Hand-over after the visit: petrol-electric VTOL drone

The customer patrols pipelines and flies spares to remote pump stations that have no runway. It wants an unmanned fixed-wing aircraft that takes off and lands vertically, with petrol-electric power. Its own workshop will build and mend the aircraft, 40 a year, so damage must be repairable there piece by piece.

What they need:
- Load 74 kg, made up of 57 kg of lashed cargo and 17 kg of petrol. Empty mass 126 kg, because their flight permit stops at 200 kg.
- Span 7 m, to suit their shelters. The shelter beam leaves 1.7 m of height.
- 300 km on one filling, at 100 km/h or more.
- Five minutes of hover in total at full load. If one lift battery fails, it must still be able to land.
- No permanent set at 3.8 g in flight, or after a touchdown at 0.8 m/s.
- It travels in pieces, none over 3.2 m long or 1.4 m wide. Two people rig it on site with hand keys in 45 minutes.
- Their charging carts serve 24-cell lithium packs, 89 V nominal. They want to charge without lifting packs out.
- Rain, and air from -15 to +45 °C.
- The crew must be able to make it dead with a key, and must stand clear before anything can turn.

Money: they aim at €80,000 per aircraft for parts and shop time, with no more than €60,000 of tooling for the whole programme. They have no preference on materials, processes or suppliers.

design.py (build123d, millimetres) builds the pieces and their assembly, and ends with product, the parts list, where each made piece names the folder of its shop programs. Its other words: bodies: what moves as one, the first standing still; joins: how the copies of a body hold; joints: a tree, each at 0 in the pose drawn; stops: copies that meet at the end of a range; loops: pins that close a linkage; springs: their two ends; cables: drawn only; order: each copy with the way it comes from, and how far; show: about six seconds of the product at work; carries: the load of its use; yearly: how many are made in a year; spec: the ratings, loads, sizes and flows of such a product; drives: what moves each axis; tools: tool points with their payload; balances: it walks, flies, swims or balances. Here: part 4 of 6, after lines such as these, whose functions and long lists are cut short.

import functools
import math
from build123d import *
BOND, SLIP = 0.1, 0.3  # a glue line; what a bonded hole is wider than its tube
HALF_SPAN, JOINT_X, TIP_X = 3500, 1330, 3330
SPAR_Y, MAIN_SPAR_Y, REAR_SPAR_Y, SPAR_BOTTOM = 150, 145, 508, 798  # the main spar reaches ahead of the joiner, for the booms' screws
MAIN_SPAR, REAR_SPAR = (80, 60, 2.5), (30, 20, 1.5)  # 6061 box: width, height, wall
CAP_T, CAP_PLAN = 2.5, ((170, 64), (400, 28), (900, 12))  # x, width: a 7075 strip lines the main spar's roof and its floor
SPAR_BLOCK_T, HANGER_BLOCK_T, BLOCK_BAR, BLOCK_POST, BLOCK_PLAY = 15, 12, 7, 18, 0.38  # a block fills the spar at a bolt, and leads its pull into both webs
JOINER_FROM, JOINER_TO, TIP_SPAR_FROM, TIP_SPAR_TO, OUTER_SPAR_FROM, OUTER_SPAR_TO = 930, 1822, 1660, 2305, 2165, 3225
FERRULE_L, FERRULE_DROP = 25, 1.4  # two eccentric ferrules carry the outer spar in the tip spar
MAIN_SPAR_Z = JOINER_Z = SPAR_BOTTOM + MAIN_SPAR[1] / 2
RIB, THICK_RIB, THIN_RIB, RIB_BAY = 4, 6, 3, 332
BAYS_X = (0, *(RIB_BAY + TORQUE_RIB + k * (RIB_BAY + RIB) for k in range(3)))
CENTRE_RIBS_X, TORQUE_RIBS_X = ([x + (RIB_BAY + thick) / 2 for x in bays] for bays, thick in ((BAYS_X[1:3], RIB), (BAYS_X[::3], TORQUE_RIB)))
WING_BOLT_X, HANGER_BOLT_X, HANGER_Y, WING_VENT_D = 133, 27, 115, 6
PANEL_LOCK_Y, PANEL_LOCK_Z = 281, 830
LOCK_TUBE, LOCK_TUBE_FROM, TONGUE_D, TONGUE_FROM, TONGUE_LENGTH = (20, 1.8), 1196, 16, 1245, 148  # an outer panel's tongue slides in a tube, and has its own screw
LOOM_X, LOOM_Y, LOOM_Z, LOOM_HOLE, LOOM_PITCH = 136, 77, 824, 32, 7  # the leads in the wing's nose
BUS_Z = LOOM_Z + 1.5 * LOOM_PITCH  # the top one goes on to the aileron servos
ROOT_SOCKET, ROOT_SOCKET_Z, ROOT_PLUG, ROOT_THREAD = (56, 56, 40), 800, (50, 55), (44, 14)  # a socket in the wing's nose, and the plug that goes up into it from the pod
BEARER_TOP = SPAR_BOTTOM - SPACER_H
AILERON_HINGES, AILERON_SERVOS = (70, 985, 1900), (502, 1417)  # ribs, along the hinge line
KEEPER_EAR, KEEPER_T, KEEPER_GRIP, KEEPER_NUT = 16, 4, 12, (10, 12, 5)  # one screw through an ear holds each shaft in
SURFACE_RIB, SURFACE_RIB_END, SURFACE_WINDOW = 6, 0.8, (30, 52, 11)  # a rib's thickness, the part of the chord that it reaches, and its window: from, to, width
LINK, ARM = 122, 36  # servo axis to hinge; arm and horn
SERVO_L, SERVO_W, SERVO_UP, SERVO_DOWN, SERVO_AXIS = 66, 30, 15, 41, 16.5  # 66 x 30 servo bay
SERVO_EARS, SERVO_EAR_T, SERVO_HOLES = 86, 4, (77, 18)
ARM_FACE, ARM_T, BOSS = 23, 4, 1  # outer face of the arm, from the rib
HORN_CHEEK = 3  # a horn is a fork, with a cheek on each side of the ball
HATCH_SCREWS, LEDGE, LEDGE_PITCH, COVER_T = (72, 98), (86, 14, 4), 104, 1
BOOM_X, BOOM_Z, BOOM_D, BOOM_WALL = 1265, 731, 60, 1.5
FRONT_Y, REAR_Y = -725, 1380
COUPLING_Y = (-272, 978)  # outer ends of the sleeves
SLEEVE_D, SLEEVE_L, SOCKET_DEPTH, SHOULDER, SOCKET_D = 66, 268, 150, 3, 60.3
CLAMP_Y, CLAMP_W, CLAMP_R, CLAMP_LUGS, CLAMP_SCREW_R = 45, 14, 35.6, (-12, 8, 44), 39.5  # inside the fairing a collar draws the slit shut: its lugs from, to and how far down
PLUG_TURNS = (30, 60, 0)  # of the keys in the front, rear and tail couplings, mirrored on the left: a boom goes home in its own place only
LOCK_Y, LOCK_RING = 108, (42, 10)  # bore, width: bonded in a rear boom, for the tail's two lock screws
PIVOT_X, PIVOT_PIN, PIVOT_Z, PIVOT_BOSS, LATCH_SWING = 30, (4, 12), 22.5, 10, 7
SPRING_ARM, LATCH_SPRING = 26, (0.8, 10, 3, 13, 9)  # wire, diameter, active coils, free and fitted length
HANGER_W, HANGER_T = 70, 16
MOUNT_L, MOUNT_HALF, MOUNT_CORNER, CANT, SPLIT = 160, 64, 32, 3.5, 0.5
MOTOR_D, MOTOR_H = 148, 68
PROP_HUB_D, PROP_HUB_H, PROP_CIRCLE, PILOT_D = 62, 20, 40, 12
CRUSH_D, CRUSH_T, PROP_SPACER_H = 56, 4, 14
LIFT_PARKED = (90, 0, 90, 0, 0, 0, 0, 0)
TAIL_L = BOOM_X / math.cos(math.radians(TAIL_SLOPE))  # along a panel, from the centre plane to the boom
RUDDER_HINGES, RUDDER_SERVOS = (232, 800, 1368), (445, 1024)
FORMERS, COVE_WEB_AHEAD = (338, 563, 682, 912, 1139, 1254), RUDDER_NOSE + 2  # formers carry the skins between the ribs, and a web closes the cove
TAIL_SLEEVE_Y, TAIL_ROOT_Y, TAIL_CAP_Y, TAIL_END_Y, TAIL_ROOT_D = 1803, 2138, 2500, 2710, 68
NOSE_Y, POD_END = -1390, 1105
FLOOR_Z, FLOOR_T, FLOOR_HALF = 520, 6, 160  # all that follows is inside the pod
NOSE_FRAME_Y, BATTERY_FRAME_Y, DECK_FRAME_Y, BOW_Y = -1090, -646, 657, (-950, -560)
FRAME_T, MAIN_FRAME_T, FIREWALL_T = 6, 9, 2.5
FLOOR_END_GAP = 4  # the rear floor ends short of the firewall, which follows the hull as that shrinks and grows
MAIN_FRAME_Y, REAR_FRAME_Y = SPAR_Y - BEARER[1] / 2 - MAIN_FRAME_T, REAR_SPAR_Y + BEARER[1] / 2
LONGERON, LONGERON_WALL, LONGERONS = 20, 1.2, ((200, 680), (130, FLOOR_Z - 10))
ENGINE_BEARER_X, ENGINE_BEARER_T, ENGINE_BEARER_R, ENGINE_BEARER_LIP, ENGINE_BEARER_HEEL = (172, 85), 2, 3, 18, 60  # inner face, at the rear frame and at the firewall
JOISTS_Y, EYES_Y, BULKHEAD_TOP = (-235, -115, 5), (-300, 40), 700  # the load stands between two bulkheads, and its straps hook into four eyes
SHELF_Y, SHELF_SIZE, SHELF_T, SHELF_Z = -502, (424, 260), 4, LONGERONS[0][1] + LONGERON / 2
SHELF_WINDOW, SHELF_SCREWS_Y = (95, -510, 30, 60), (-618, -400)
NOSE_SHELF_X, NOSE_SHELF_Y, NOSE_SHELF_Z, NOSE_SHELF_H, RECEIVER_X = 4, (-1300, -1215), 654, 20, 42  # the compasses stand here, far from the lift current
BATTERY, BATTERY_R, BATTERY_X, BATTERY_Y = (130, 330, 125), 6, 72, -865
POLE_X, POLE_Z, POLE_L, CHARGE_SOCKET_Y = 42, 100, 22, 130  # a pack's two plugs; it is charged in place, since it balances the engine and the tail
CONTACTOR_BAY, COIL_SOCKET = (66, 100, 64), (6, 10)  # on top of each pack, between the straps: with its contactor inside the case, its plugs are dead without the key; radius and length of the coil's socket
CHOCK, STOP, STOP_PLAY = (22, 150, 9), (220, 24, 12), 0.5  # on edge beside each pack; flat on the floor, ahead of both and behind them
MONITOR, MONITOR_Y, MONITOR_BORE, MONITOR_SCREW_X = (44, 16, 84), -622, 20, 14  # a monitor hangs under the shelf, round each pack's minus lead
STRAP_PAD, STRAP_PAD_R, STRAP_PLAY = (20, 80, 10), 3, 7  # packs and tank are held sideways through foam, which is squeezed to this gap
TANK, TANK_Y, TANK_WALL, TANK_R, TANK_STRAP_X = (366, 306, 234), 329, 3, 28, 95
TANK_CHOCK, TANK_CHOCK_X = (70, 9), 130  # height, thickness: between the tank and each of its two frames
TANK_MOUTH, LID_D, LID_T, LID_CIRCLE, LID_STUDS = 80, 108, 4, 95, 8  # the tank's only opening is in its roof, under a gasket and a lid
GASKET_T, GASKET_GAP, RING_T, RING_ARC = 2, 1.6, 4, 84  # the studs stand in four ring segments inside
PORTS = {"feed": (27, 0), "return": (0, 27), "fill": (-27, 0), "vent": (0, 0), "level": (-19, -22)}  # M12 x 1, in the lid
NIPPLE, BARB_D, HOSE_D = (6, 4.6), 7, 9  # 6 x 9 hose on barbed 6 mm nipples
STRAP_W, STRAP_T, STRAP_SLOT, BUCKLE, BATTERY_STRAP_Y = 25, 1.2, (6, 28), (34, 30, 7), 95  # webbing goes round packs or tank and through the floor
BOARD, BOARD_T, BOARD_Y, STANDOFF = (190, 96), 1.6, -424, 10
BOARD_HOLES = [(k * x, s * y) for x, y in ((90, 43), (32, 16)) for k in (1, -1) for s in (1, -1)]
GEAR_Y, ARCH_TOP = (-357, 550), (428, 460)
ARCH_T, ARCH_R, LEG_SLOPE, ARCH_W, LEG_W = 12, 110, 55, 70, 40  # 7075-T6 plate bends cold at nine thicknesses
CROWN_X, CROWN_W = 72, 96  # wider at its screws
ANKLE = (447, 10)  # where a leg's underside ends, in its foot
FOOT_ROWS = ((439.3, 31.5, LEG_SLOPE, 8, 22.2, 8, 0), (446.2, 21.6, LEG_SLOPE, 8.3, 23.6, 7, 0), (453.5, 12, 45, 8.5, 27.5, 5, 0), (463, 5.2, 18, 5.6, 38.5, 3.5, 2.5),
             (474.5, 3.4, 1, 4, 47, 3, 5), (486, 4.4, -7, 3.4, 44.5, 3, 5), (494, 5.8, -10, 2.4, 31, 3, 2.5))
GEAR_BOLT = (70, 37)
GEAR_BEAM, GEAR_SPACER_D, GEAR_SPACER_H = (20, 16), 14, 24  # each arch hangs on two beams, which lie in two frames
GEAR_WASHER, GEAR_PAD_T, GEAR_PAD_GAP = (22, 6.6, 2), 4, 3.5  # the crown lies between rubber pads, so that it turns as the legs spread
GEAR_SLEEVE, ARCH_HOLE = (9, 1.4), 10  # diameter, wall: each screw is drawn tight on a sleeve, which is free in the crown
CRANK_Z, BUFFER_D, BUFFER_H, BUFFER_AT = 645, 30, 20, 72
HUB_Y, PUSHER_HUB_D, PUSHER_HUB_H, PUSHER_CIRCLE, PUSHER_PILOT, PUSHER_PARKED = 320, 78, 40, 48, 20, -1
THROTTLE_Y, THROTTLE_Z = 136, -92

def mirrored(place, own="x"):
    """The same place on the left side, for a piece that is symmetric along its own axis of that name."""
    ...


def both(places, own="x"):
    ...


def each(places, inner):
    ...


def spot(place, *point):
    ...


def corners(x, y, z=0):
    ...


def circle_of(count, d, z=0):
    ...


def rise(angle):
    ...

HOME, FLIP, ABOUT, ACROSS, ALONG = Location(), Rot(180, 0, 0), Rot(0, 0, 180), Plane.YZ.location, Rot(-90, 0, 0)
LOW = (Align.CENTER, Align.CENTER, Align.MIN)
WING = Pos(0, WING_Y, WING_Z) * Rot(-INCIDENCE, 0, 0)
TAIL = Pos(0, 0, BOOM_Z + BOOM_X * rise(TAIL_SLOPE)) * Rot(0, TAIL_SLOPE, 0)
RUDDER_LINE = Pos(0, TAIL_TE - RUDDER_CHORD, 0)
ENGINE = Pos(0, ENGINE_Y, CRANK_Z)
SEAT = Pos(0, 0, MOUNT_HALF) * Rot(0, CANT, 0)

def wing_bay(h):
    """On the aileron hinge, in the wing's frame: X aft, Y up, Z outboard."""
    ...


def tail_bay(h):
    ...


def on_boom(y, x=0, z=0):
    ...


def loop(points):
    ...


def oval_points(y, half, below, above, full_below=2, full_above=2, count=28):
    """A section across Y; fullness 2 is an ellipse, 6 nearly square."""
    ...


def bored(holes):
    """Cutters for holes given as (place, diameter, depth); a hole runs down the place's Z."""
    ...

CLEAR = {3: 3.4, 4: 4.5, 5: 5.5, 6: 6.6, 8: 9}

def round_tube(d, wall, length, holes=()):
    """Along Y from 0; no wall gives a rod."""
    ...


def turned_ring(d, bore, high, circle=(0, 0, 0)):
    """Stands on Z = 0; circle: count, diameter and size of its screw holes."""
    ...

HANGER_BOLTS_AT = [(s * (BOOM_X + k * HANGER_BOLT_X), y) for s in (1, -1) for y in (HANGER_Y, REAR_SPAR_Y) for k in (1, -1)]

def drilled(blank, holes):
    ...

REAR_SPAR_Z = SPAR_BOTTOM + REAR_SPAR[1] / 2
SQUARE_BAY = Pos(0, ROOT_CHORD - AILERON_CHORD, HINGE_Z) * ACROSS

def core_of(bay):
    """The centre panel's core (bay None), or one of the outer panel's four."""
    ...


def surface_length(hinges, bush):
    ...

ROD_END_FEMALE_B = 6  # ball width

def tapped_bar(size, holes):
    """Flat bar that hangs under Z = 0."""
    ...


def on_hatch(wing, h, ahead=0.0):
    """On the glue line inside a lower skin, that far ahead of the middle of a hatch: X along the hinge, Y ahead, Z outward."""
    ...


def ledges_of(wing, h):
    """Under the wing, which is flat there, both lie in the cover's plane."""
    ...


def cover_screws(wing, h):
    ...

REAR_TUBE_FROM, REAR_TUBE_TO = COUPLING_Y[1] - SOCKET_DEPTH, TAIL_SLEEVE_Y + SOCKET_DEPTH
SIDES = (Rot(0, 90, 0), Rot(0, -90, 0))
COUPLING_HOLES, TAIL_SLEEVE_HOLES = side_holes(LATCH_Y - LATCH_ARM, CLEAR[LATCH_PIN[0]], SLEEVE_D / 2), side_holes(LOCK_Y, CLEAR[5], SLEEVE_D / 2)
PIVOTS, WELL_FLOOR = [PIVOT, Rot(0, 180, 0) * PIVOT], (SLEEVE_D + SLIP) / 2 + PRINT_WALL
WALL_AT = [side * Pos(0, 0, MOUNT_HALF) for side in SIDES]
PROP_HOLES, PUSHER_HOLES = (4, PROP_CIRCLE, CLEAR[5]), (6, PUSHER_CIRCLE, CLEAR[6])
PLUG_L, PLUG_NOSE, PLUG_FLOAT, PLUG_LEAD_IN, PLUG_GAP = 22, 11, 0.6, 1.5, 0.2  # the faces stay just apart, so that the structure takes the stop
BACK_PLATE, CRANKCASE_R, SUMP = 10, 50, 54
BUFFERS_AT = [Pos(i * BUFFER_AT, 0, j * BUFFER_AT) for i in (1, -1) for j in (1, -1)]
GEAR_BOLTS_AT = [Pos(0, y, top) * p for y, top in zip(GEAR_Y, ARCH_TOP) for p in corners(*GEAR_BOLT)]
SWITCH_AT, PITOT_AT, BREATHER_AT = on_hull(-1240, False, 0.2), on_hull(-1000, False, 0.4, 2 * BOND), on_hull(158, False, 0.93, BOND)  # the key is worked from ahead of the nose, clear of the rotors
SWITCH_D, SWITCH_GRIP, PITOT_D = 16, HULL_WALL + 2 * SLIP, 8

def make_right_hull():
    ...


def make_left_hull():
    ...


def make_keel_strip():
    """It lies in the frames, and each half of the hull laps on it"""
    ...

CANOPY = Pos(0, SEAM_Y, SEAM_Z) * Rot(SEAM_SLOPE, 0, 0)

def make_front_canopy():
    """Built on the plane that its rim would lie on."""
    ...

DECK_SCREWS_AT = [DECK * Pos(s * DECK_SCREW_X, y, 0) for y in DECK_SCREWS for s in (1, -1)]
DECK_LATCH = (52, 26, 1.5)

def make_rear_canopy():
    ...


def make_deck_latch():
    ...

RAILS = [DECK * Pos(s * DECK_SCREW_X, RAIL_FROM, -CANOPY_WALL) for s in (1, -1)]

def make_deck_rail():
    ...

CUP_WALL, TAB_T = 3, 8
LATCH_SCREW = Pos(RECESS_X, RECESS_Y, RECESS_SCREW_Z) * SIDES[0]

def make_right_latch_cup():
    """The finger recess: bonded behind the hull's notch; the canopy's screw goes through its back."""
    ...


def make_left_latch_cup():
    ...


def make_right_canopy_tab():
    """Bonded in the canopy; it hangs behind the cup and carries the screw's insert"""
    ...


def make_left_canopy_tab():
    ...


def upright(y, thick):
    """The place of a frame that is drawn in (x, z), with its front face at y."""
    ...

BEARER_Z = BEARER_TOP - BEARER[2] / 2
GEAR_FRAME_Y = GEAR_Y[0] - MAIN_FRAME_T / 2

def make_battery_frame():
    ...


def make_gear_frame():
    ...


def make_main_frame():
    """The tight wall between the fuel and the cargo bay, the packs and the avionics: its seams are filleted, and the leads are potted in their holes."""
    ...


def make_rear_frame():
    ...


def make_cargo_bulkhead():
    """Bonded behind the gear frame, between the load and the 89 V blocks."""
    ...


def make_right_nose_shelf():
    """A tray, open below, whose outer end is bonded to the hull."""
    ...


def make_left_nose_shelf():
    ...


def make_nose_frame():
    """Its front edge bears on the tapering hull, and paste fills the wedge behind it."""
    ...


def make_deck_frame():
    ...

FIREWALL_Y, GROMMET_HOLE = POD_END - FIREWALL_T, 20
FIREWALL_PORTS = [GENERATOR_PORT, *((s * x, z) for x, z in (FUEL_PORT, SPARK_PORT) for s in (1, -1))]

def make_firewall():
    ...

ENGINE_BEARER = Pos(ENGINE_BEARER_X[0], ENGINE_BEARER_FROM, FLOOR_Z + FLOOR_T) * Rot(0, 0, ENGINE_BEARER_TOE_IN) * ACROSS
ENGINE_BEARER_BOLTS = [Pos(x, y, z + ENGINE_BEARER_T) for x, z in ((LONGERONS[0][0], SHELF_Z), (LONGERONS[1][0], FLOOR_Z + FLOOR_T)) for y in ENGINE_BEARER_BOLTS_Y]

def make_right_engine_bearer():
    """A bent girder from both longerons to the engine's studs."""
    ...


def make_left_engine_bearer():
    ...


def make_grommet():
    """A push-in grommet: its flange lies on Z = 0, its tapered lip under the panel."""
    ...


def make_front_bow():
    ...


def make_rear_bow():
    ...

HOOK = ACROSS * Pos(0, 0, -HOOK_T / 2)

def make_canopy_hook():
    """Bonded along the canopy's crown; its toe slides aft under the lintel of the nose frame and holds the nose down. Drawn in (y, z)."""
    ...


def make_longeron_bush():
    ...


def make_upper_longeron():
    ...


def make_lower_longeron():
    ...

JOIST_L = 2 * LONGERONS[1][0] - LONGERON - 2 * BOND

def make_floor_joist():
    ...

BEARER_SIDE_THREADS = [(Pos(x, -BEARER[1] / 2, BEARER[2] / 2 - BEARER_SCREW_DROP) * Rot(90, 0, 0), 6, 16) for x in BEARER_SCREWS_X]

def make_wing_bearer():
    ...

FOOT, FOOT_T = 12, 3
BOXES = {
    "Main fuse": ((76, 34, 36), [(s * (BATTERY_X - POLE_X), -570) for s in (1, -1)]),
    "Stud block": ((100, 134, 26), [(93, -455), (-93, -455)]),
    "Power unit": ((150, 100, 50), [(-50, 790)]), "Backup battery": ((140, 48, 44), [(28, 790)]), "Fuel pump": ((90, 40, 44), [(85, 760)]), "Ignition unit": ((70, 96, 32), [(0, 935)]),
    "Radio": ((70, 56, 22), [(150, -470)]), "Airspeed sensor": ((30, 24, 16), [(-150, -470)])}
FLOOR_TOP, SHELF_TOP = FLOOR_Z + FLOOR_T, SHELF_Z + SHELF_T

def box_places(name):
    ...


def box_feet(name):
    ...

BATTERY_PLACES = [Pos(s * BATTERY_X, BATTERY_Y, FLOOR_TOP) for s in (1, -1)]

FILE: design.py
BATTERY_STRAP_PLACES = [Pos(0, BATTERY_Y + s * BATTERY_STRAP_Y, FLOOR_TOP) for s in (1, -1)]
TANK_STRAP_PLACES = [Pos(s * TANK_STRAP_X, TANK_Y, FLOOR_TOP) * Rot(0, 0, 90) for s in (1, -1)]
PACKS_W = 2 * BATTERY_X + BATTERY[0]


def strap_slots(places, wide):
    """In the floor, where each strap goes through it."""
    return [spot(p, s * (wide + STRAP_SLOT[0] - 1) / 2, 0, 0) for p in places for s in (1, -1)]


MONITORS = [Pos(s * (BATTERY_X + POLE_X), MONITOR_Y, SHELF_Z) for s in (1, -1)]
MONITOR_THREADS = [(Pos(s * MONITOR_SCREW_X, 0, 0), 4, 10) for s in (1, -1)]
MONITOR_SCREWS_AT = each(MONITORS, [p * Pos(0, 0, SHELF_T) for p, *_ in MONITOR_THREADS])
BOX_FEET = [p for name in BOXES for p in box_feet(name)]
BOARD_FEET = [Pos(x, BOARD_Y + y, SHELF_TOP) for x, y in BOARD_HOLES]
SHELF_SCREWS_AT = [Pos(s * LONGERONS[0][0], y, SHELF_TOP) for s in (1, -1) for y in SHELF_SCREWS_Y]
EYES_AT = [Pos(s * LONGERONS[1][0], y, FLOOR_TOP) for s in (1, -1) for y in EYES_Y]
LOWER_BOLTS_AT = both([Pos(p.position.X, p.position.Y, FLOOR_TOP) for p in ENGINE_BEARER_BOLTS[2:]])


def thickness_under(level):
    return SHELF_T if level == SHELF_TOP else FLOOR_T


def panel(outline, level, windows=()):
    """A floor or shelf from the right half of its outline, with a hole under each foot that stands on it."""
    first, last = outline[0][1], outline[-1][1]
    feet = [(p.position, CLEAR[m]) for places, m in ((BOX_FEET + MONITOR_SCREWS_AT + SHELF_SCREWS_AT, 4), (BOARD_FEET, 3), (EYES_AT + LOWER_BOLTS_AT, 6)) for p in places if first < p.position.Y < last and abs(p.position.Z - level) < 1]
    with BuildPart() as part:
        with BuildSketch():
            Polygon(*outline, *((-x, y) for x, y in outline[::-1]), align=None)
            for p, d in feet:
                with Locations((p.X, p.Y)):
                    Circle(d / 2, mode=Mode.SUBTRACT)
            for x, y, wide, long in windows:
                with Locations((x, y)):
                    RectangleRounded(wide, long, min(wide, long) / 2 - 1, mode=Mode.SUBTRACT)
        extrude(amount=thickness_under(level))
    return part.part


def make_front_floor():
    return panel(((118, NOSE_FRAME_Y + FRAME_T), (FLOOR_HALF, -960), (FLOOR_HALF, MAIN_FRAME_Y)), FLOOR_TOP, [(p.X, p.Y, *STRAP_SLOT) for p in strap_slots(BATTERY_STRAP_PLACES, PACKS_W)])


def make_rear_floor():
    vent = spot(BREATHER_AT, 0, 0, -55)
    windows = [(0, TANK_Y, 144, 230), (0, 590, 150, 70), (round(vent.X), round(vent.Y), 20, 20), *((p.X, p.Y, *STRAP_SLOT[::-1]) for p in strap_slots(TANK_STRAP_PLACES, TANK[1]))]
    return panel(((FLOOR_HALF, MAIN_FRAME_Y + 0.1), (FLOOR_HALF, 600), (FLOOR_HALF - 10, DECK_FRAME_Y - 10), (122, 870), (85, 1040), (62, FIREWALL_Y - FLOOR_END_GAP)), FLOOR_TOP, windows)


def make_avionics_shelf():
    half, long = SHELF_SIZE[0] / 2, SHELF_SIZE[1] / 2
    return panel(((half, SHELF_Y - long), (half, SHELF_Y + long)), SHELF_TOP, [(s * SHELF_WINDOW[0], *SHELF_WINDOW[1:]) for s in (1, -1)])


def strap(wide, high, radius):
    """A lashing strap, drawn tight across X round its load and the floor under it, with its buckle on top."""
    with BuildPart() as band:
        with BuildSketch(Plane.XZ):
            for out, mode in ((STRAP_T, Mode.ADD), (0, Mode.SUBTRACT)):
                with BuildSketch(mode=mode) as outline:
                    with Locations((0, -FLOOR_T - out)):
                        Rectangle(wide + 2 * out, high + FLOOR_T + 2 * out, align=(Align.CENTER, Align.MIN))
                    fillet(outline.vertices().group_by(Axis.Y)[-1], radius + out)
                    fillet(outline.vertices().group_by(Axis.Y)[0], 0.5 + out)
        extrude(amount=STRAP_W / 2, both=True)
        with Locations((0, 0, high + STRAP_T)):
            Box(*BUCKLE, align=LOW)
    return band.part


@functools.cache
def make_strap_pad():
    """Bonded on by its face at Z = 0."""
    with BuildPart() as pad:
        with BuildSketch():
            RectangleRounded(*STRAP_PAD[:2], STRAP_PAD_R)
        extrude(amount=STRAP_PAD[2])
    return pad.part


def make_battery_chock():
    with BuildPart() as chock:
        with BuildSketch():
            RectangleRounded(*CHOCK[:2], 3)
        extrude(amount=CHOCK[2])
    return chock.part


def make_battery_stop():
    with BuildPart() as stop:
        with BuildSketch():
            RectangleRounded(*STOP[:2], 3)
        extrude(amount=STOP[2])
    return stop.part


def make_battery_strap():
    return strap(PACKS_W, BATTERY[2], BATTERY_R)


def make_tank_strap():
    return strap(TANK[1], TANK[2], TANK_R)


def make_tank_chock():
    """Bonded to the floor and to a frame; drawn in (y, z) from the middle of the tank's floor."""
    face, frame_y = TANK[1] / 2 + STOP_PLAY, REAR_FRAME_Y - TANK_Y
    with BuildPart() as chock:
        with BuildSketch():
            Polygon((face - TANK_R / 2, 0), (frame_y, 0), (frame_y, TANK_CHOCK[0]), (face - TANK_R / 2, TANK_CHOCK[0]), align=None)
            with Locations((0, TANK[2] / 2)):
                RectangleRounded(2 * face, TANK[2] + 2 * STOP_PLAY, TANK_R + STOP_PLAY, mode=Mode.SUBTRACT)
        extrude(amount=TANK_CHOCK[1] / 2, both=True)
    return chock.part


STUDS_AT = [Rot(0, 0, 180 / LID_STUDS) * p for p in circle_of(LID_STUDS, LID_CIRCLE)]
TANK_HOLES = [(Pos(0, 0, TANK[2]) * p, d, 8) for p, d in ((HOME, TANK_MOUTH), *((p, 4.2) for p in STUDS_AT))]
LID_THREADS = [(Pos(*at, LID_T), 12, LID_T) for at in PORTS.values()]
RING_THREADS = [(Rot(0, 0, s * 180 / LID_STUDS) * Pos(LID_CIRCLE / 2, 0, RING_T), 4, RING_T) for s in (1, -1)]


def tank_body(wall=0.0):
    """Stands on Z = 0 and parts across Y."""
    with BuildPart() as body:
        with Locations((0, 0, TANK[2] / 2)):
            Box(TANK[0] - 2 * wall, TANK[1] - 2 * wall, TANK[2] - 2 * wall)
        fillet(body.edges(), TANK_R - wall)
    return body.part


def make_fuel_tank():
    outer, inner = tank_body(), tank_body(TANK_WALL)
    with BuildPart() as tank:
        add(outer)
        add(inner, mode=Mode.SUBTRACT)
        add(bored(TANK_HOLES), mode=Mode.SUBTRACT)
    return tank.part


def lid_disc(thick, stud_hole, mouth=0):
    with BuildPart() as disc:
        with BuildSketch():
            Circle(LID_D / 2)
            if mouth:
                Circle(mouth / 2, mode=Mode.SUBTRACT)
            with Locations(*STUDS_AT):
                Circle(stud_hole / 2, mode=Mode.SUBTRACT)
        extrude(amount=thick)
    return disc.part


def make_tank_lid():
    return drilled(lid_disc(LID_T, CLEAR[4]), LID_THREADS)


def make_tank_gasket():
    return lid_disc(GASKET_T, 4, TANK_MOUTH)


def tank_ring_blank():
    with BuildPart() as ring:
        with BuildSketch(Plane.XZ.rotated((0, 0, -RING_ARC / 2))):
            with Locations((LID_CIRCLE / 2, 0)):
                Rectangle(LID_D - LID_CIRCLE, RING_T, align=(Align.CENTER, Align.MIN))
        revolve(axis=Axis.Z, revolution_arc=RING_ARC)
    return ring.part


@functools.cache
def make_tank_ring():
    return drilled(tank_ring_blank(), RING_THREADS)


FITTING_AF, FITTING_H, SPOUT_Z, SPOUT_L, FITTING_THREAD = 15, 19, 13, 26, (12, 7)
DIP = TANK[2] - TANK_WALL + GASKET_GAP + LID_T - 4  # from the lid to just over the tank's floor
COIL, FLOAT_CAGE, PROBE_D = (20, 30), (10, 12), 8


def hose_barb(length):
    """Up Z from 0."""
    stub = NIPPLE[0] / 2
    return Solid.revolve(Face(Wire.make_polygon([(0, 0, 0), (stub, 0, 0), (stub, 0, length - 5), (BARB_D / 2, 0, length - 5), (stub, 0, length), (0, 0, length)])), 360, Axis.Z)


def lid_fitting(stem=None, spout=True, coil=False):
    """Screws into the lid on its bonded seal at Z = 0; its swivelling spout points to +Y. stem: diameter and length of what hangs in the tank."""
    with BuildPart() as fitting:
        with BuildSketch():
            RegularPolygon(FITTING_AF / 2, 6, major_radius=False)
        extrude(amount=FITTING_H)
        with Locations(FLIP):
            for d, length in (FITTING_THREAD, stem or FITTING_THREAD):
                Cylinder(d / 2, length, align=LOW)
        if coil:
            with Locations(Pos(0, -FITTING_AF / 2, SPOUT_Z) * Rot(90, 0, 0)):
                Cylinder(COIL[0] / 2, COIL[1], align=LOW)
        if spout:
            add(Pos(0, 0, SPOUT_Z) * ALONG * hose_barb(SPOUT_L))
            for cutter in bored([(Pos(0, 0, SPOUT_Z + NIPPLE[1] / 2 + 0.5), NIPPLE[1] + 0.2, 2 * DIP), (Pos(0, SPOUT_L, SPOUT_Z) * ALONG, NIPPLE[1], SPOUT_L)]):
                add(cutter, mode=Mode.SUBTRACT)
    return fitting.part


def make_tank_fitting():
    return lid_fitting()


def make_fuel_valve():
    """Shut unless the pump runs, so that no hose can siphon the tank; it is drawn open"""
    return lid_fitting((NIPPLE[0] + 1, DIP), coil=True)


def make_vent_valve():
    """In the middle of the tank's roof, which stays dry at a tilt; its float shuts it against slosh and when upset."""
    return lid_fitting(FLOAT_CAGE)


def make_level_probe():
    return lid_fitting((PROBE_D, DIP), spout=False)


FILLER_BODY, FILLER_L = 16, 32


def make_filler_valve():
    """Its flange lies on the hull at Z = 0."""
    with BuildPart() as valve:
        Cylinder(11, 3, align=LOW)
        with Locations(FLIP):
            Cylinder(SWITCH_D / 2, FILLER_BODY, align=LOW)
        add(FLIP * hose_barb(FILLER_L))
        Hole(NIPPLE[1] / 2)
    return valve.part


def make_filler_nut():
    return make_arming_switch_nut()


BREATHER_L, BREATHER_FLANGE = 18, 24


def make_tank_breather():
    """Where the tank's vent hose leaves the belly"""
    with BuildPart() as outlet:
        Cylinder(BREATHER_FLANGE / 2, 1, align=LOW)
        with Locations(FLIP):
            Cylinder(NIPPLE[0] / 2, BREATHER_L, align=LOW)
        Hole(NIPPLE[1] / 2)
    return outlet.part


def footed_box(name):
    (long, wide, high), _ = BOXES[name]
    with BuildPart() as box:
        with BuildSketch():
            RectangleRounded(min(wide, 30), long + 2 * FOOT, 4)
            with GridLocations(0, long + FOOT, 1, 2):
                Circle(CLEAR[4] / 2, mode=Mode.SUBTRACT)
        extrude(amount=FOOT_T)
        with BuildSketch():
            RectangleRounded(wide, long, 4)
        extrude(amount=high)
        if name in TERMINALS:
            with Locations(*((x, y, high) for x, y in TERMINALS[name])):
                Cylinder(4, STUD_H, align=LOW)
    return box.part


STUD_H, WAY_PITCH, WAYS, STUD_ROWS = 10, 22, 6, (-38, 8, 38)  # a block's rows: plus bar, fused outlets, minus bar
TERMINALS = {"Main fuse": [(0, -25), (0, 25)], "Stud block": [(WAY_PITCH * (k - (WAYS - 1) / 2), y) for y in STUD_ROWS for k in range(WAYS)]}
FUSE_SPAN, FUSE_BLADE = STUD_ROWS[1] - STUD_ROWS[0], 1.5


@functools.cache
def bolted_fuse():
    """It lies on a stud block, from a stud of the plus bar to an outlet."""
    with BuildPart() as fuse:
        with BuildSketch():
            SlotCenterToCenter(FUSE_SPAN, 16, rotation=90)
            with GridLocations(0, FUSE_SPAN, 1, 2):
                Circle(4.2, mode=Mode.SUBTRACT)
        extrude(amount=FUSE_BLADE)
        Box(18, FUSE_SPAN - 20, 9, align=LOW)
    return fuse.part


def make_branch_fuse():
    return bolted_fuse()


def make_tie_fuse():
    return bolted_fuse()


EYE, EYE_BASE = (28, 16), (17, 10)  # ring and its bore; collar and its height


@functools.cache
def make_lashing_eye():
    with BuildPart() as eye:
        Cylinder(EYE_BASE[0] / 2, EYE_BASE[1], align=LOW)
        with Locations(Pos(0, 0, EYE_BASE[1] + EYE[1] / 2 + 1) * Rot(0, 90, 0)):
            Torus((EYE[0] + EYE[1]) / 4, (EYE[0] - EYE[1]) / 4)
        Cylinder(3, EYE_BASE[1] + 4, align=LOW, mode=Mode.SUBTRACT)
    return eye.part


def make_main_fuse():
    return footed_box("Main fuse")


def make_stud_block():
    return footed_box("Stud block")


def make_power_unit():
    return footed_box("Power unit")


def make_backup_battery():
    return footed_box("Backup battery")


def make_fuel_pump():
    return footed_box("Fuel pump")


def make_ignition_unit():
    return footed_box("Ignition unit")


def make_radio():
    return footed_box("Radio")


def make_airspeed_sensor():
    return footed_box("Airspeed sensor")


def plain_box(size, radius):
    with BuildPart() as box:
        Box(*size, align=LOW)
        fillet(box.edges(), radius)
    return box.part


AUTOPILOT, AUTOPILOT_PAD, AUTOPILOT_Y = (46, 96, 32), 6, -555
AERIAL_D, AERIAL_H = 70, 20


def make_lift_battery():
    """With the locking, touch-proof plug of each lead in its socket, a capped socket on top for the charger, and a bay for its contactor."""
    case = plain_box(BATTERY, BATTERY_R)
    with BuildPart() as pack:
        add(case)
        with Locations(*(Pos(s * POLE_X, BATTERY[1] / 2, POLE_Z) * ALONG for s in (1, -1))):
            Cylinder(13, 6, align=LOW)
            Cylinder(10, POLE_L, align=LOW)
        with Locations((POLE_X, CHARGE_SOCKET_Y, BATTERY[2])):
            Cylinder(14, 12, align=LOW)
        with Locations((0, 0, BATTERY[2])):
            Box(*CONTACTOR_BAY, align=LOW)
        with Locations(Pos(0, CONTACTOR_BAY[1] / 2, BATTERY[2] + CONTACTOR_BAY[2] / 2) * ALONG):
            Cylinder(*COIL_SOCKET, align=LOW)
    return pack.part


def make_pack_monitor():
    """Hangs under Z = 0."""
    with BuildPart() as monitor:
        Box(*MONITOR, align=(Align.CENTER, Align.CENTER, Align.MAX))
        fillet(monitor.edges().filter_by(Axis.Y).group_by(Axis.Z)[0], 8)
        add(bored([*MONITOR_THREADS, (Pos(0, MONITOR[1] / 2, FLOOR_TOP + POLE_Z - SHELF_Z) * ALONG, MONITOR_BORE, MONITOR[1])]), mode=Mode.SUBTRACT)
    return monitor.part


def make_root_socket():
    """Bonded to the main spar; it opens downward, and its leads leave sideways."""
    with BuildPart() as socket:
        Box(*ROOT_SOCKET, align=LOW)
        Cylinder(ROOT_THREAD[0] / 2, ROOT_THREAD[1] + 2, align=LOW, mode=Mode.SUBTRACT)
    return socket.part


def make_root_plug():
    """Its threaded ring draws the keyed insert home; both are drawn as one"""
    with BuildPart() as plug:
        with Locations(FLIP):
            Cylinder(ROOT_PLUG[0] / 2, ROOT_PLUG[1], align=LOW)
        Cylinder(ROOT_THREAD[0] / 2, ROOT_THREAD[1], align=LOW)
        chamfer(plug.edges().sort_by(Axis.Z)[-1], 1)
    return plug.part


def make_autopilot():
    return plain_box(AUTOPILOT, 2)


def make_autopilot_pad():
    with BuildPart() as pad:
        with BuildSketch():
            RectangleRounded(AUTOPILOT[0], AUTOPILOT[1], 5)
        extrude(amount=AUTOPILOT_PAD)
    return pad.part


def make_satellite_receiver():
    with BuildPart() as puck:
        Cylinder(AERIAL_D / 2, AERIAL_H, align=LOW)
        fillet(puck.edges().sort_by(Axis.Z)[-1], 9)
    return puck.part


def make_distribution_board():
    with BuildPart() as board:
        with BuildSketch():
            Rectangle(*BOARD)
            with Locations(*BOARD_HOLES):
                Circle(1.6, mode=Mode.SUBTRACT)
        extrude(amount=BOARD_T)
    return board.part


HEXAGON_STANDOFF_M = 3  # thread, major diameter
HEXAGON_STANDOFF_L = 10  # length
HEXAGON_STANDOFF_AF = 5.5  # width across flats
HEXAGON_STANDOFF_DEPTH = 5.0  # thread depth from each end; half of L where it runs right through


def make_hexagon_standoff_standoff():
    up = (Align.CENTER, Align.CENTER, Align.MIN)
    with BuildPart() as standoff:
        Cylinder(0.59 * HEXAGON_STANDOFF_AF, HEXAGON_STANDOFF_L, align=up)
        chamfer(standoff.edges().filter_by(GeomType.CIRCLE), 0.08 * HEXAGON_STANDOFF_AF)  # turned ends, which cut the hexagon's corners
        with BuildSketch():
            RegularPolygon(HEXAGON_STANDOFF_AF / 2, 6, major_radius=False, rotation=30)
        extrude(amount=HEXAGON_STANDOFF_L, mode=Mode.INTERSECT)
        with Locations((0, 0, 0), (0, 0, HEXAGON_STANDOFF_L - HEXAGON_STANDOFF_DEPTH)):
            Cylinder(HEXAGON_STANDOFF_M / 2, HEXAGON_STANDOFF_DEPTH, align=up, mode=Mode.SUBTRACT)  # threads, at their major diameter
    return standoff.part


SWITCH_L, PITOT_L = 34, 14


def make_arming_switch():
    with BuildPart() as switch:
        Cylinder(10, 4, align=LOW)
        with Locations((0, 0, -SWITCH_L)):
            Cylinder(SWITCH_D / 2, SWITCH_L, align=LOW)
        with Locations((0, 0, 4)):
            Box(9, 2, 8, mode=Mode.SUBTRACT)
    return switch.part


def make_arming_switch_nut():
    with BuildPart() as nut:
        with BuildSketch():
            RegularPolygon(9.5, 6, major_radius=False)
            Circle(SWITCH_D / 2, mode=Mode.SUBTRACT)
        extrude(amount=4)
    return nut.part


def make_pitot():
    """A mast under the nose, its probe facing the wind"""
    ahead = spot(PITOT_AT.inverse(), PITOT_AT.position + Vector(0, -1, 0))
    probe = Solid.make_cylinder(3, 95, Plane(Vector(0, 0, 38) - ahead * 2, z_dir=ahead))
    with BuildPart() as pitot:
        with Locations((0, 0, -PITOT_L)):
            Cylinder(PITOT_D / 2, PITOT_L + 44, align=LOW)
        Cylinder(9, 3, align=LOW)
        add(probe)
    return pitot.part


# ================================================================ landing gear
def hip_of(top):
    """The corner of an arch's underside, in (x, z)."""
    return ANKLE[0] - (top - ARCH_T - ANKLE[1]) / rise(LEG_SLOPE), top - ARCH_T


LEG = Pos(ANKLE[0], 0, ANKLE[1]) * Rot(0, LEG_SLOPE, 0)  # at the end of a leg: X down along it, Z through it
LEG_PLAIN = 60  # the parallel end of a leg


def leg_length(top):
    return math.dist(hip_of(top), ANKLE) - ARCH_R * rise(LEG_SLOPE / 2)


def crown_half(top):
    return hip_of(top)[0] - ARCH_R * rise(LEG_SLOPE / 2)


def crown_plan(top):
    """The flat middle of an arch, from its right bend to its left along the rear edge."""
    return [(crown_half(top), ARCH_W / 2), (CROWN_X, CROWN_W / 2), (-CROWN_X, CROWN_W / 2), (-crown_half(top), ARCH_W / 2)]


def arch(top):
    hip, heel = hip_of(top), spot(LEG, 0, 0, ARCH_T)
    crest = (hip[0] + ARCH_T * rise(LEG_SLOPE / 2), top)
    right = [hip, ANKLE, (heel.X, heel.Z), crest]
    with BuildPart() as flanks:
        for s in (1, -1):
            with BuildSketch(Plane(LEG)):
                Polygon(*[(-leg_length(top), s * ARCH_W / 2), (-LEG_PLAIN, s * LEG_W / 2), (10, s * LEG_W / 2), (10, s * ARCH_W), (-leg_length(top), s * ARCH_W)][::s], align=None)
            extrude(amount=2 * ARCH_T, both=True)
        mirror(about=Plane.YZ)
    with BuildPart() as spring:
        with BuildSketch(Plane.XZ) as side:
            Polygon(*right, *((-x, z) for x, z in right[::-1]), align=None)
            for (x, z), r in ((hip, ARCH_R), (crest, ARCH_R + ARCH_T)):
                fillet([v for v in side.vertices() if abs(abs(v.X) - x) + abs(v.Y - z) < 0.01], r)
        extrude(amount=ARCH_W / 2, both=True)
        add(flanks.part, mode=Mode.SUBTRACT)
        with BuildSketch(Plane.XY.offset(top - ARCH_T)):
            Polygon(*crown_plan(top), *((-x, -y) for x, y in crown_plan(top)), align=None)
        extrude(amount=ARCH_T)
        add(bored([(p, ARCH_HOLE, ARCH_T) for p in corners(*GEAR_BOLT, top)]), mode=Mode.SUBTRACT)
    return spring.part


def make_front_arch():
    return arch(ARCH_TOP[0])


def make_rear_arch():
    return arch(ARCH_TOP[1])


@functools.cache
def make_foot():
    """A thin pad, bonded on the end of a leg: it turns outward, and its ends curl up like a skid's."""
    def across_it(x, z, slope, thick, half, full, curl):
        place = Pos(x, 0, z) * Rot(0, slope, 0) * Rot(0, 0, 90)
        return loop([spot(place, p.X, 0, p.Z + curl * (p.X / half) ** 2) for p in oval_points(0, half, thick, thick, full, full, 48)])

    pad = Solid.make_loft([across_it(*row) for row in FOOT_ROWS])
    with BuildPart() as shoe:
        add(pad)
        split(bisect_by=Plane.XY)
        with Locations(LEG * Pos(0, 0, ARCH_T / 2)):
            Box(2 * LEG_PLAIN, LEG_W + SLIP, ARCH_T + SLIP, align=(Align.MAX, Align.CENTER, Align.CENTER), mode=Mode.SUBTRACT)
    return shoe.part


GEAR_SEAT = GEAR_PAD_GAP + GEAR_WASHER[2]  # from the crown to the spacer, and to the head of the screw
GEAR_SPACER = (GEAR_SPACER_D, CLEAR[6], GEAR_SPACER_H - GEAR_SEAT)


def make_gear_spacer():
    return turned_ring(*GEAR_SPACER)


def make_gear_sleeve():
    return round_tube(*GEAR_SLEEVE, ARCH_T + 2 * GEAR_PAD_GAP)


@functools.cache
def make_gear_pad():
    return turned_ring(GEAR_WASHER[0], GEAR_SLEEVE[0], GEAR_PAD_T)


@functools.cache
def make_gear_washer():
    """ISO 7094 M6"""
    return turned_ring(*GEAR_WASHER)

GEAR_BEAM_ENDS = ((BATTERY_FRAME_Y - 2, GEAR_Y[0] + GEAR_BOLT[1] + 12), (GEAR_Y[1] - GEAR_BOLT[1] - 12, DECK_FRAME_Y + FRAME_T + 2))
GEAR_THREADS = [[(Pos(0, y + s * GEAR_BOLT[1] - sum(ends) / 2, 0), 6, GEAR_BEAM[1]) for s in (1, -1)] for y, ends in zip(GEAR_Y, GEAR_BEAM_ENDS)]
GEAR_BEAMS = [(GEAR_BEAM[0], b - a, GEAR_BEAM[1]) for a, b in GEAR_BEAM_ENDS]


def make_front_gear_beam():
    return tapped_bar(GEAR_BEAMS[0], GEAR_THREADS[0])


def make_rear_gear_beam():
    return tapped_bar(GEAR_BEAMS[1], GEAR_THREADS[1])


# ================================================================ standard parts
@functools.cache
def cap_screw(d, length):
    """ISO 4762"""
    head, key = {3: (5.5, 2.5), 4: (7, 3), 5: (8.5, 4), 6: (10, 5), 8: (13, 6)}[d]
    with BuildPart() as screw:
        Cylinder(head / 2, d, align=LOW)
        Cylinder(d / 2, length, align=(Align.CENTER, Align.CENTER, Align.MAX))
        with BuildSketch(Plane.XY.offset(d)):
            RegularPolygon(key / 2, 6, major_radius=False)
        extrude(amount=-0.55 * d, mode=Mode.SUBTRACT)
    return screw.part


@functools.cache
def button_screw(d, length):
    """ISO 7380"""
    head, high = 1.9 * d, 0.55 * d
    with BuildPart() as screw:
        with BuildSketch(Plane.XZ):
            Polygon((0, -length), (d / 2, -length), (d / 2, 0), (head / 2, 0), (head / 2, 0.3 * high), (0.28 * head, high), (0, high), align=None)
        revolve(axis=Axis.Z)
        with BuildSketch(Plane.XY.offset(high)):
            RegularPolygon(0.3 * d, 6, major_radius=False)
        extrude(amount=-0.6 * high, mode=Mode.SUBTRACT)
    return screw.part


WASHER_T = 1.6


@functools.cache
def make_bearer_washer():
    """ISO 7089 M6"""
    return turned_ring(12, 6.4, WASHER_T)


@functools.cache
def make_longeron_washer():
    """ISO 7093 M6"""
    return turned_ring(18, 6.4, WASHER_T)


NUT_PLATE_H = 6


@functools.cache
def make_nut_plate():
    """A self-locking M4 nut on a base that is bonded on."""
    with BuildPart() as nut:
        with BuildSketch():
            RectangleRounded(11, 20, 3)
        extrude(amount=1.5)
        Cylinder(3.5, NUT_PLATE_H, align=LOW)
        Hole(2)
    return nut.part


@functools.cache
def lock_nut(d):
    """ISO 10511"""
    flats, hexagon, high = {3: (5.5, 2.4, 4), 4: (7, 2.9, 5), 6: (10, 5.2, 7), 8: (13, 6.8, 9.2)}[d]
    with BuildPart() as nut:
        with BuildSketch():
            RegularPolygon(flats / 2, 6, major_radius=False)
        extrude(amount=hexagon)
        Cylinder(0.45 * flats, high, align=LOW)
        Hole(d / 2)
    return nut.part


@functools.cache
def plain_nut(d):
    """ISO 4032"""
    flats, high = {3: (5.5, 2.4), 8: (13, 6.8)}[d]
    with BuildPart() as nut:
        with BuildSketch():
            RegularPolygon(flats / 2, 6, major_radius=False)
        extrude(amount=high)
        Hole(d / 2)
    return nut.part


@functools.cache
def dowel(d, length):
    """ISO 2338"""
    with BuildPart() as pin:
        Cylinder(d / 2, length, align=LOW)
        chamfer(pin.edges().filter_by(GeomType.CIRCLE), 0.5)
    return pin.part


def make_latch_insert():
    """Heat-set insert M5 x 7"""
    with BuildPart() as insert:
        with Locations(FLIP):
            Cylinder(3, 7, align=LOW)
        Hole(2.5)
    return insert.part


# ================================================================ where the copies stand
OUTBOARD, Y_TO_Z = Rot(0, 0, -90), Rot(90, 0, 0)  # for tubes and rods, which are drawn along Y
SIDE = (1, -1)


def middles(hinges):
    return [(a + b) / 2 for a, b in zip(hinges, hinges[1:])]


def wing_rib_at(h):
    return both([WING * wing_bay(h)], "z")


def tail_rib_at(h):
    return both([TAIL * tail_bay(h)], "z")


CENTRE_RIBS, TORQUE_RIBS = (both([WING * Pos(x, 0, 0) * SQUARE_BAY for x in stations], "z") for stations in (CENTRE_RIBS_X, TORQUE_RIBS_X))
END_RIBS = both([WING * Pos(JOINT_X - THICK_RIB / 2, 0, 0) * SQUARE_BAY], "z")
SPAR_SPACERS = [Pos(x, y, BEARER_TOP) for x, y in HANGER_BOLTS_AT]
CENTRE_CORES = [Pos(x, 0, 0) * core_of(None)[1] for x in (*(-x for x in BAYS_X[:0:-1]), *BAYS_X)]
SPAR_CAPS = [Pos(0, SPAR_Y, MAIN_SPAR_Z) * turn * Pos(0, 0, MAIN_SPAR[1] / 2 - MAIN_SPAR[2] - BOND / 2 - CAP_T) for turn in (HOME, FLIP)]
SPAR_BLOCKS = [Pos(s * WING_BOLT_X - SPAR_BLOCK_T / 2, MAIN_SPAR_Y, MAIN_SPAR_Z) * ACROSS for s in SIDE]
HANGER_BLOCKS = [Pos(x - HANGER_BLOCK_T / 2, y, REAR_SPAR_Z) * ACROSS for x, y in HANGER_BOLTS_AT if y == REAR_SPAR_Y]
FERRULES = both([Pos(x, SPAR_Y, JOINER_Z) * OUTBOARD for x in (OUTER_SPAR_FROM, TIP_SPAR_TO - FERRULE_L)])
COVE_WEBS = both([TAIL * RUDDER_LINE * Pos(0, -COVE_WEB_AHEAD - THIN_RIB / 2, 0) * Y_TO_Z], "z")
OUTER_CORES = both([core_of(bay)[1] for bay in range(4)])
PANEL_LOCKS = both([Pos(BOOM_X, PANEL_LOCK_Y, PANEL_LOCK_Z + LOCK_TUBE[0] / 2)])
WING_SOCKET = Pos(JOINT_X, LOOM_Y, BUS_Z) * SIDES[1]
MATED = Rot(0, 180, 0)
WING_HINGE, TAIL_HINGE = WING * wing_bay(AILERON_HINGES[0] - RIB / 2), TAIL * tail_bay(RUDDER_HINGES[0] - RIB / 2)
KEEPERS = both([p * Pos(0, 0, -KEEPER_NUT[2]) for p in (WING_HINGE, TAIL_HINGE)], "y")  # wing and tail on the right, then on the left


def hinge_bushes(panel, bay, hinges, bush):
    return both([panel * bay(h) * turn * Pos(0, 0, surface_length(hinges, bush) / 2) for h in middles(hinges) for turn in (HOME, FLIP)])


def surface_ribs(panel, bay, hinges, bush, stations):
    end = (surface_length(hinges, bush) - SURFACE_RIB) / 2
    return both([panel * bay(h + along) for h in middles(hinges) for along in (end, -end, *stations)], "z")


def spar_bolts(places, spar_y, section):
    return [Pos(x, y, SPAR_BOTTOM + section[1]) for x, y in places if abs(y - spar_y) < section[0] / 2]


def bushes(places, spar_y, section, bottom):
    return [Pos(p.position.X, p.position.Y, bottom) * Y_TO_Z for p in spar_bolts(places, spar_y, section)]


# Each control: on its hinge, in the plane of its servo's rib
CONTROLS = [*(WING * wing_bay(h) for h in AILERON_SERVOS), *(TAIL * tail_bay(h) for h in RUDDER_SERVOS)]
SERVO = Pos(-LINK, 0, RIB / 2)
SERVO_SCREWS_AT = [SERVO * Pos(SERVO_AXIS - SERVO_L / 2, 0, SERVO_EAR_T) * p for p in corners(SERVO_HOLES[0] / 2, SERVO_HOLES[1] / 2)]
NUT_BARS_AT = [SERVO * Pos(SERVO_AXIS - SERVO_L / 2 + s * SERVO_HOLES[0] / 2, 0, -RIB) for s in SIDE]
BALL_Z = RIB / 2 + ARM_FACE + BOSS + ROD_END_FEMALE_B / 2
ARM_BALL, HORN_BALL = Pos(-LINK, -ARM, BALL_Z), Pos(0, -ARM, BALL_Z)
ON_CHEEK = Pos(0, 0, ROD_END_FEMALE_B / 2 + BOSS + HORN_CHEEK)
ON_BALL, SHANK_AFT = Pos(0, 0, ROD_END_FEMALE_B / 2), Plane((0, 0, 0), x_dir=(0, -1, 0), z_dir=(-1, 0, 0)).location


def at_controls(*inner, own="y"):
    return both(each(CONTROLS, inner), own)


HATCHES = [*((WING, True, h) for h in AILERON_SERVOS), *((TAIL, False, h) for h in RUDDER_SERVOS)]
LEDGES = both([panel * p for panel, wing, h in HATCHES for p in ledges_of(wing, h)])
COVER_SCREWS = both([panel * p for panel, wing, h in HATCHES for p in cover_screws(wing, h)])
SERVO_COVERS = [WING * on_hatch(True, h) for h in AILERON_SERVOS]
SERVO_COVERS += [mirrored(p * Pos(0, 0, COVER_T), "z") for p in SERVO_COVERS]  # turned over on the left

COUPLINGS = both([on_boom(COUPLING_Y[0]), on_boom(COUPLING_Y[1]) * ABOUT])
LATCHES = each(COUPLINGS, PIVOTS)
LATCH_SPRINGS = each(LATCHES, [Pos(SLEEVE_D / 2 - PIVOT_X, SPRING_ARM, 0) * SIDES[0]])
PIVOT_PINS = each(LATCHES, [turn * Pos(0, 0, PIVOT_Z) for turn in (HOME, FLIP)])
TAIL_SLEEVES = both([on_boom(TAIL_SLEEVE_Y)])
BOOM_CLAMPS = each(COUPLINGS, [Pos(0, CLAMP_Y + CLAMP_W / 2, 0) * Y_TO_Z])
HANGERS = both([on_boom(y + HANGER_T / 2) * Y_TO_Z for y in (HANGER_Y, REAR_SPAR_Y)])
FRONT_BOOM, REAR_BOOM = on_boom(COUPLING_Y[0] + SOCKET_DEPTH) * ABOUT, on_boom(REAR_TUBE_FROM)
BOOM_PLUGS = [FRONT_BOOM * ALONG, REAR_BOOM * ALONG, on_boom(REAR_TUBE_TO) * ABOUT * ALONG]
KEYED_PLUGS = [p * Rot(0, 0, turn) for p, turn in zip(BOOM_PLUGS, PLUG_TURNS)]
BOOM_SOCKETS = [p * MATED * Pos(0, 0, PLUG_GAP) for p in KEYED_PLUGS]  # each stands out through its sleeve's shoulder
LOCK_RINGS = both([BOOM_PLUGS[2] * Pos(0, 0, SOCKET_DEPTH - LOCK_Y - LOCK_RING[1] / 2)])
TAIL_LOCKS = each(TAIL_SLEEVES, [p * Pos(0, 0, -1) for p, *_ in TAIL_SLEEVE_HOLES])
TAIL_FOOT = TAIL * Pos(TAIL_L, 0, 0)

STATIONS = [Pos(s * BOOM_X, y, BOOM_Z) * (HOME if s > 0 else ABOUT) for s in SIDE for y in (FRONT_Y, REAR_Y)]
HALVES = each(STATIONS, (HOME, FLIP))
SEATS = each(HALVES, [SEAT])
FRONT_SEATS, REAR_SEATS = ([p for p in SEATS if (p.position.Y < 0) == ahead] for ahead in (True, False))
CONTROLLERS = each(STATIONS, [wall * Rot(0, 0, 90) for wall in WALL_AT])
CONE_ENDS = [station * turn * Pos(0, MOUNT_L / 2, 0) for k, station in enumerate(STATIONS) for turn in ((FLIP, HOME) if k < 2 else (HOME, FLIP))]  # forward, aft
NOSE_CONES, FLARED_CONES, BOOM_CONES = CONE_ENDS[::4], CONE_ENDS[2::4], CONE_ENDS[1::2]
HUBS = [seat * Pos(0, 0, MOTOR_H + PROP_SPACER_H * (k % 2)) for k, seat in enumerate(SEATS)]
LIFT_PROPELLERS = [hub * (Pos(0, 0, PROP_HUB_H) * FLIP if k % 2 else HOME) * Rot(0, 0, LIFT_PARKED[k]) for k, hub in enumerate(HUBS)]
CRUSH_PLATES = each(HUBS, [Pos(0, 0, PROP_HUB_H)])
PROP_SCREWS_AT = circle_of(*PROP_HOLES[:2], CRUSH_T)

CRANK = ENGINE * Rot(0, -PUSHER_PARKED, 0)
PUSHER_PLATE = CRANK * Pos(0, HUB_Y + PUSHER_HUB_H, 0) * ALONG
BUFFERS = [ENGINE * p * Pos(0, -BUFFER_H, 0) * ALONG for p in BUFFERS_AT]
ENGINE_NUTS = [*(p * Pos(0, 0, -FIREWALL_T - ENGINE_BEARER_T) * FLIP for p in BUFFERS), *(p * Pos(0, 0, BUFFER_H + BACK_PLATE) for p in BUFFERS)]
THROTTLE = ENGINE * Pos(0, THROTTLE_Y, THROTTLE_Z)

WING_BEARERS = [Pos(0, SPAR_Y, BEARER_Z), Pos(0, REAR_SPAR_Y, BEARER_Z) * ABOUT]
BEARER_WASHERS = each(WING_BEARERS, [p * Pos(0, 0, MAIN_FRAME_T) for p, *_ in BEARER_SIDE_THREADS])
GEAR_BEAM_PLACES = [both([Pos(GEAR_BOLT[0], sum(ends) / 2, top + GEAR_SPACER_H + GEAR_BEAM[1])]) for ends, top in zip(GEAR_BEAM_ENDS, ARCH_TOP)]
LONGERON_PLACES = [[Pos(s * x, BATTERY_FRAME_Y, z) * Rot(0, 0, 90) for s in SIDE] for x, z in LONGERONS]
ROOT_PLUGS = both([Pos(LOOM_X, LOOM_Y, ROOT_SOCKET_Z)])
MOUNT_SCREWS = both(ENGINE_BEARER_BOLTS)
UNDER_LONGERONS = [Pos(x, y, LONGERONS[abs(x) < LONGERONS[0][0]][1] - LONGERON / 2) * FLIP for x, y, _ in (p.position for p in MOUNT_SCREWS + EYES_AT)]
CHOCKS = both([Pos(BATTERY_X + BATTERY[0] / 2 + STRAP_PLAY, BATTERY_Y, FLOOR_TOP + CHOCK[0] / 2) * SIDES[0]], "y")
STOPS = [Pos(0, BATTERY_Y + s * ((BATTERY[1] + STOP[1]) / 2 + STOP_PLAY), FLOOR_TOP) for s in SIDE]
STRAP_PADS = [*(p * FLIP for p in CHOCKS), Pos(0, BATTERY_Y, FLOOR_TOP), *both([Pos(LONGERONS[0][0] - LONGERON / 2, TANK_Y, LONGERONS[0][1]) * SIDES[1]])]
# from the middle outward, a block's ways are the tie to the other block, four branches and the feed
FUSE_PLACES = [[block * Pos(s * WAY_PITCH * (k - (WAYS - 1) / 2), sum(STUD_ROWS[:2]) / 2, BOXES["Stud block"][0][2]) for k in range(WAYS - 1)] for s, block in zip(SIDE, box_places("Stud block"))]
STUD_NUTS = [block * Pos(s * x, y, BOXES["Stud block"][0][2] + FUSE_BLADE * (y != STUD_ROWS[2] and k % WAYS < WAYS - 1)) for s, block in zip(SIDE, box_places("Stud block")) for k, (x, y) in enumerate(TERMINALS["Stud block"])]
FOOT_TOPS = [p * Pos(0, 0, FOOT_T) for p in BOX_FEET]
NUT_PLATES = [*(p * Pos(0, 0, -thickness_under(p.position.Z)) * FLIP for p in BOX_FEET), *(p * Pos(0, 0, -SHELF_T - LONGERON) * FLIP * Rot(0, 0, 90) for p in SHELF_SCREWS_AT)]
TANK_PLACE = Pos(0, TANK_Y, FLOOR_TOP)
TANK_CHOCKS = [TANK_PLACE * turn * Pos(s * TANK_CHOCK_X, 0, 0) * ACROSS for turn in (HOME, ABOUT) for s in SIDE]  # behind the tank, then ahead of it
TANK_RINGS = [TANK_PLACE * Rot(0, 0, 45 + 90 * k) * Pos(0, 0, TANK[2] - TANK_WALL - RING_T) for k in range(LID_STUDS // 2)]
LID = TANK_PLACE * Pos(0, 0, TANK[2] + GASKET_GAP)
PORT_AT = {name: LID * Pos(*at, LID_T) * (ABOUT if name == "vent" else HOME) for name, at in PORTS.items()}
CROWN_FACES = each(GEAR_BOLTS_AT, (HOME, Pos(0, 0, -ARCH_T) * FLIP))  # over and under the crown, at each screw
BOARD_PLACE = Pos(0, BOARD_Y, SHELF_TOP + STANDOFF)
AUTOPILOT_PLACE = Pos(0, AUTOPILOT_Y, SHELF_TOP + AUTOPILOT_PAD)
RECEIVERS = both([Pos(RECEIVER_X, sum(NOSE_SHELF_Y) / 2, NOSE_SHELF_Z)])
FEET = both([Pos(0, y, 0) for y in GEAR_Y], "y")

if __name__ == "__main__":
    assembly = Compound(children=[
        # ---- pod
        HOME * make_right_hull(),  # Right hull-1
        HOME * make_left_hull(),  # Left hull-1
        HOME * make_keel_strip(),  # Keel strip-1
        CANOPY * make_front_canopy(),  # Front canopy-1
        HOME * make_rear_canopy(),  # Rear canopy-1
        upright(BOW_Y[0], RIB) * make_front_bow(),  # Front bow-1
        upright(BOW_Y[1], RIB) * make_rear_bow(),  # Rear bow-1
        HOOK * make_canopy_hook(),  # Canopy hook-1
        HOME * make_right_latch_cup(),  # Right latch cup-1
        HOME * make_left_latch_cup(),  # Left latch cup-1
        HOME * make_right_canopy_tab(),  # Right canopy tab-1
        HOME * make_left_canopy_tab(),  # Left canopy tab-1
        *[p * make_latch_insert() for p in both([LATCH_SCREW * Pos(0, 0, -CUP_WALL)])],  # Latch insert
        *[p * button_screw(5, 10) for p in both([LATCH_SCREW])],  # Canopy screw
        *[p * make_deck_rail() for p in RAILS],  # Deck rail
        *[p * make_deck_latch() for p in DECK_SCREWS_AT[:2]],  # Deck latch
        *[p * Pos(0, 0, DECK_LATCH[2] * (k < 2)) * button_screw(5, 8) for k, p in enumerate(DECK_SCREWS_AT)],  # Deck screw
        upright(NOSE_FRAME_Y, FRAME_T) * make_nose_frame(),  # Nose frame-1
        upright(BATTERY_FRAME_Y, FRAME_T) * make_battery_frame(),  # Battery frame-1
        upright(GEAR_FRAME_Y, MAIN_FRAME_T) * make_gear_frame(),  # Gear frame-1
        upright(GEAR_FRAME_Y + MAIN_FRAME_T, FRAME_T) * make_cargo_bulkhead(),  # Cargo bulkhead-1
        upright(MAIN_FRAME_Y, MAIN_FRAME_T) * make_main_frame(),  # Main frame-1
        upright(REAR_FRAME_Y, MAIN_FRAME_T) * make_rear_frame(),  # Rear frame-1
        upright(DECK_FRAME_Y, FRAME_T) * make_deck_frame(),  # Deck frame-1
        upright(FIREWALL_Y, FIREWALL_T) * make_firewall(),  # Firewall-1
        ENGINE_BEARER * make_right_engine_bearer(),  # Right engine bearer-1
        mirrored(ENGINE_BEARER) * make_left_engine_bearer(),  # Left engine bearer-1
        *[p * cap_screw(6, 40) for p in MOUNT_SCREWS],  # Engine bearer screw
        *[p * FLIP * Y_TO_Z * make_longeron_bush() for p in UNDER_LONGERONS],  # Longeron bush
        *[p * make_longeron_washer() for p in UNDER_LONGERONS],  # Longeron washer
        *[p * Pos(0, 0, WASHER_T) * lock_nut(6) for p in UNDER_LONGERONS[:len(MOUNT_SCREWS)]],  # Engine bearer nut
        *[p * Pos(0, 0, WASHER_T) * cap_screw(6, 35) for p in UNDER_LONGERONS[len(MOUNT_SCREWS):]],  # Eye screw
        *[p * make_lashing_eye() for p in EYES_AT],  # Lashing eye
        *[Pos(x, POD_END, z) * ALONG * make_grommet() for x, z in FIREWALL_PORTS],  # Grommet
        *[p * make_upper_longeron() for p in LONGERON_PLACES[0]],  # Upper longeron
        *[p * make_lower_longeron() for p in LONGERON_PLACES[1]],  # Lower longeron
        *[Pos(-JOIST_L / 2, y, LONGERONS[1][1]) * make_floor_joist() for y in JOISTS_Y],  # Floor joist
        *[p * make_wing_bearer() for p in WING_BEARERS],  # Wing bearer
        *[p * make_bearer_washer() for p in BEARER_WASHERS],  # Bearer washer
        *[p * Pos(0, 0, WASHER_T) * cap_screw(6, 20) for p in BEARER_WASHERS],  # Bearer screw
        Pos(0, 0, FLOOR_Z) * make_front_floor(),  # Front floor-1
        Pos(0, 0, FLOOR_Z) * make_rear_floor(),  # Rear floor-1
        Pos(0, 0, SHELF_Z) * make_avionics_shelf(),  # Avionics shelf-1
        HOME * make_right_nose_shelf(),  # Right nose shelf-1
        HOME * make_left_nose_shelf(),  # Left nose shelf-1
        *[p * cap_screw(4, 30) for p in SHELF_SCREWS_AT],  # Shelf screw
        # ---- in the pod
        *[p * make_lift_battery() for p in BATTERY_PLACES],  # Lift battery
        *[p * make_battery_strap() for p in BATTERY_STRAP_PLACES],  # Battery strap
        *[p * make_battery_stop() for p in STOPS],  # Battery stop
        *[p * make_pack_monitor() for p in MONITORS],  # Pack monitor
        *[p * cap_screw(4, 12) for p in MONITOR_SCREWS_AT],  # Monitor screw
        *[p * make_battery_chock() for p in CHOCKS],  # Battery chock
        TANK_PLACE * make_fuel_tank(),  # Fuel tank-1
        *[p * make_tank_chock() for p in TANK_CHOCKS],  # Tank chock
        *[p * make_tank_ring() for p in TANK_RINGS],  # Tank ring
        *[p * cap_screw(4, 20) for p in each(TANK_RINGS, [p * Pos(0, 0, -RING_T) * FLIP for p, *_ in RING_THREADS])],  # Tank stud
        TANK_PLACE * Pos(0, 0, TANK[2]) * make_tank_gasket(),  # Tank gasket-1
        LID * make_tank_lid(),  # Tank lid-1
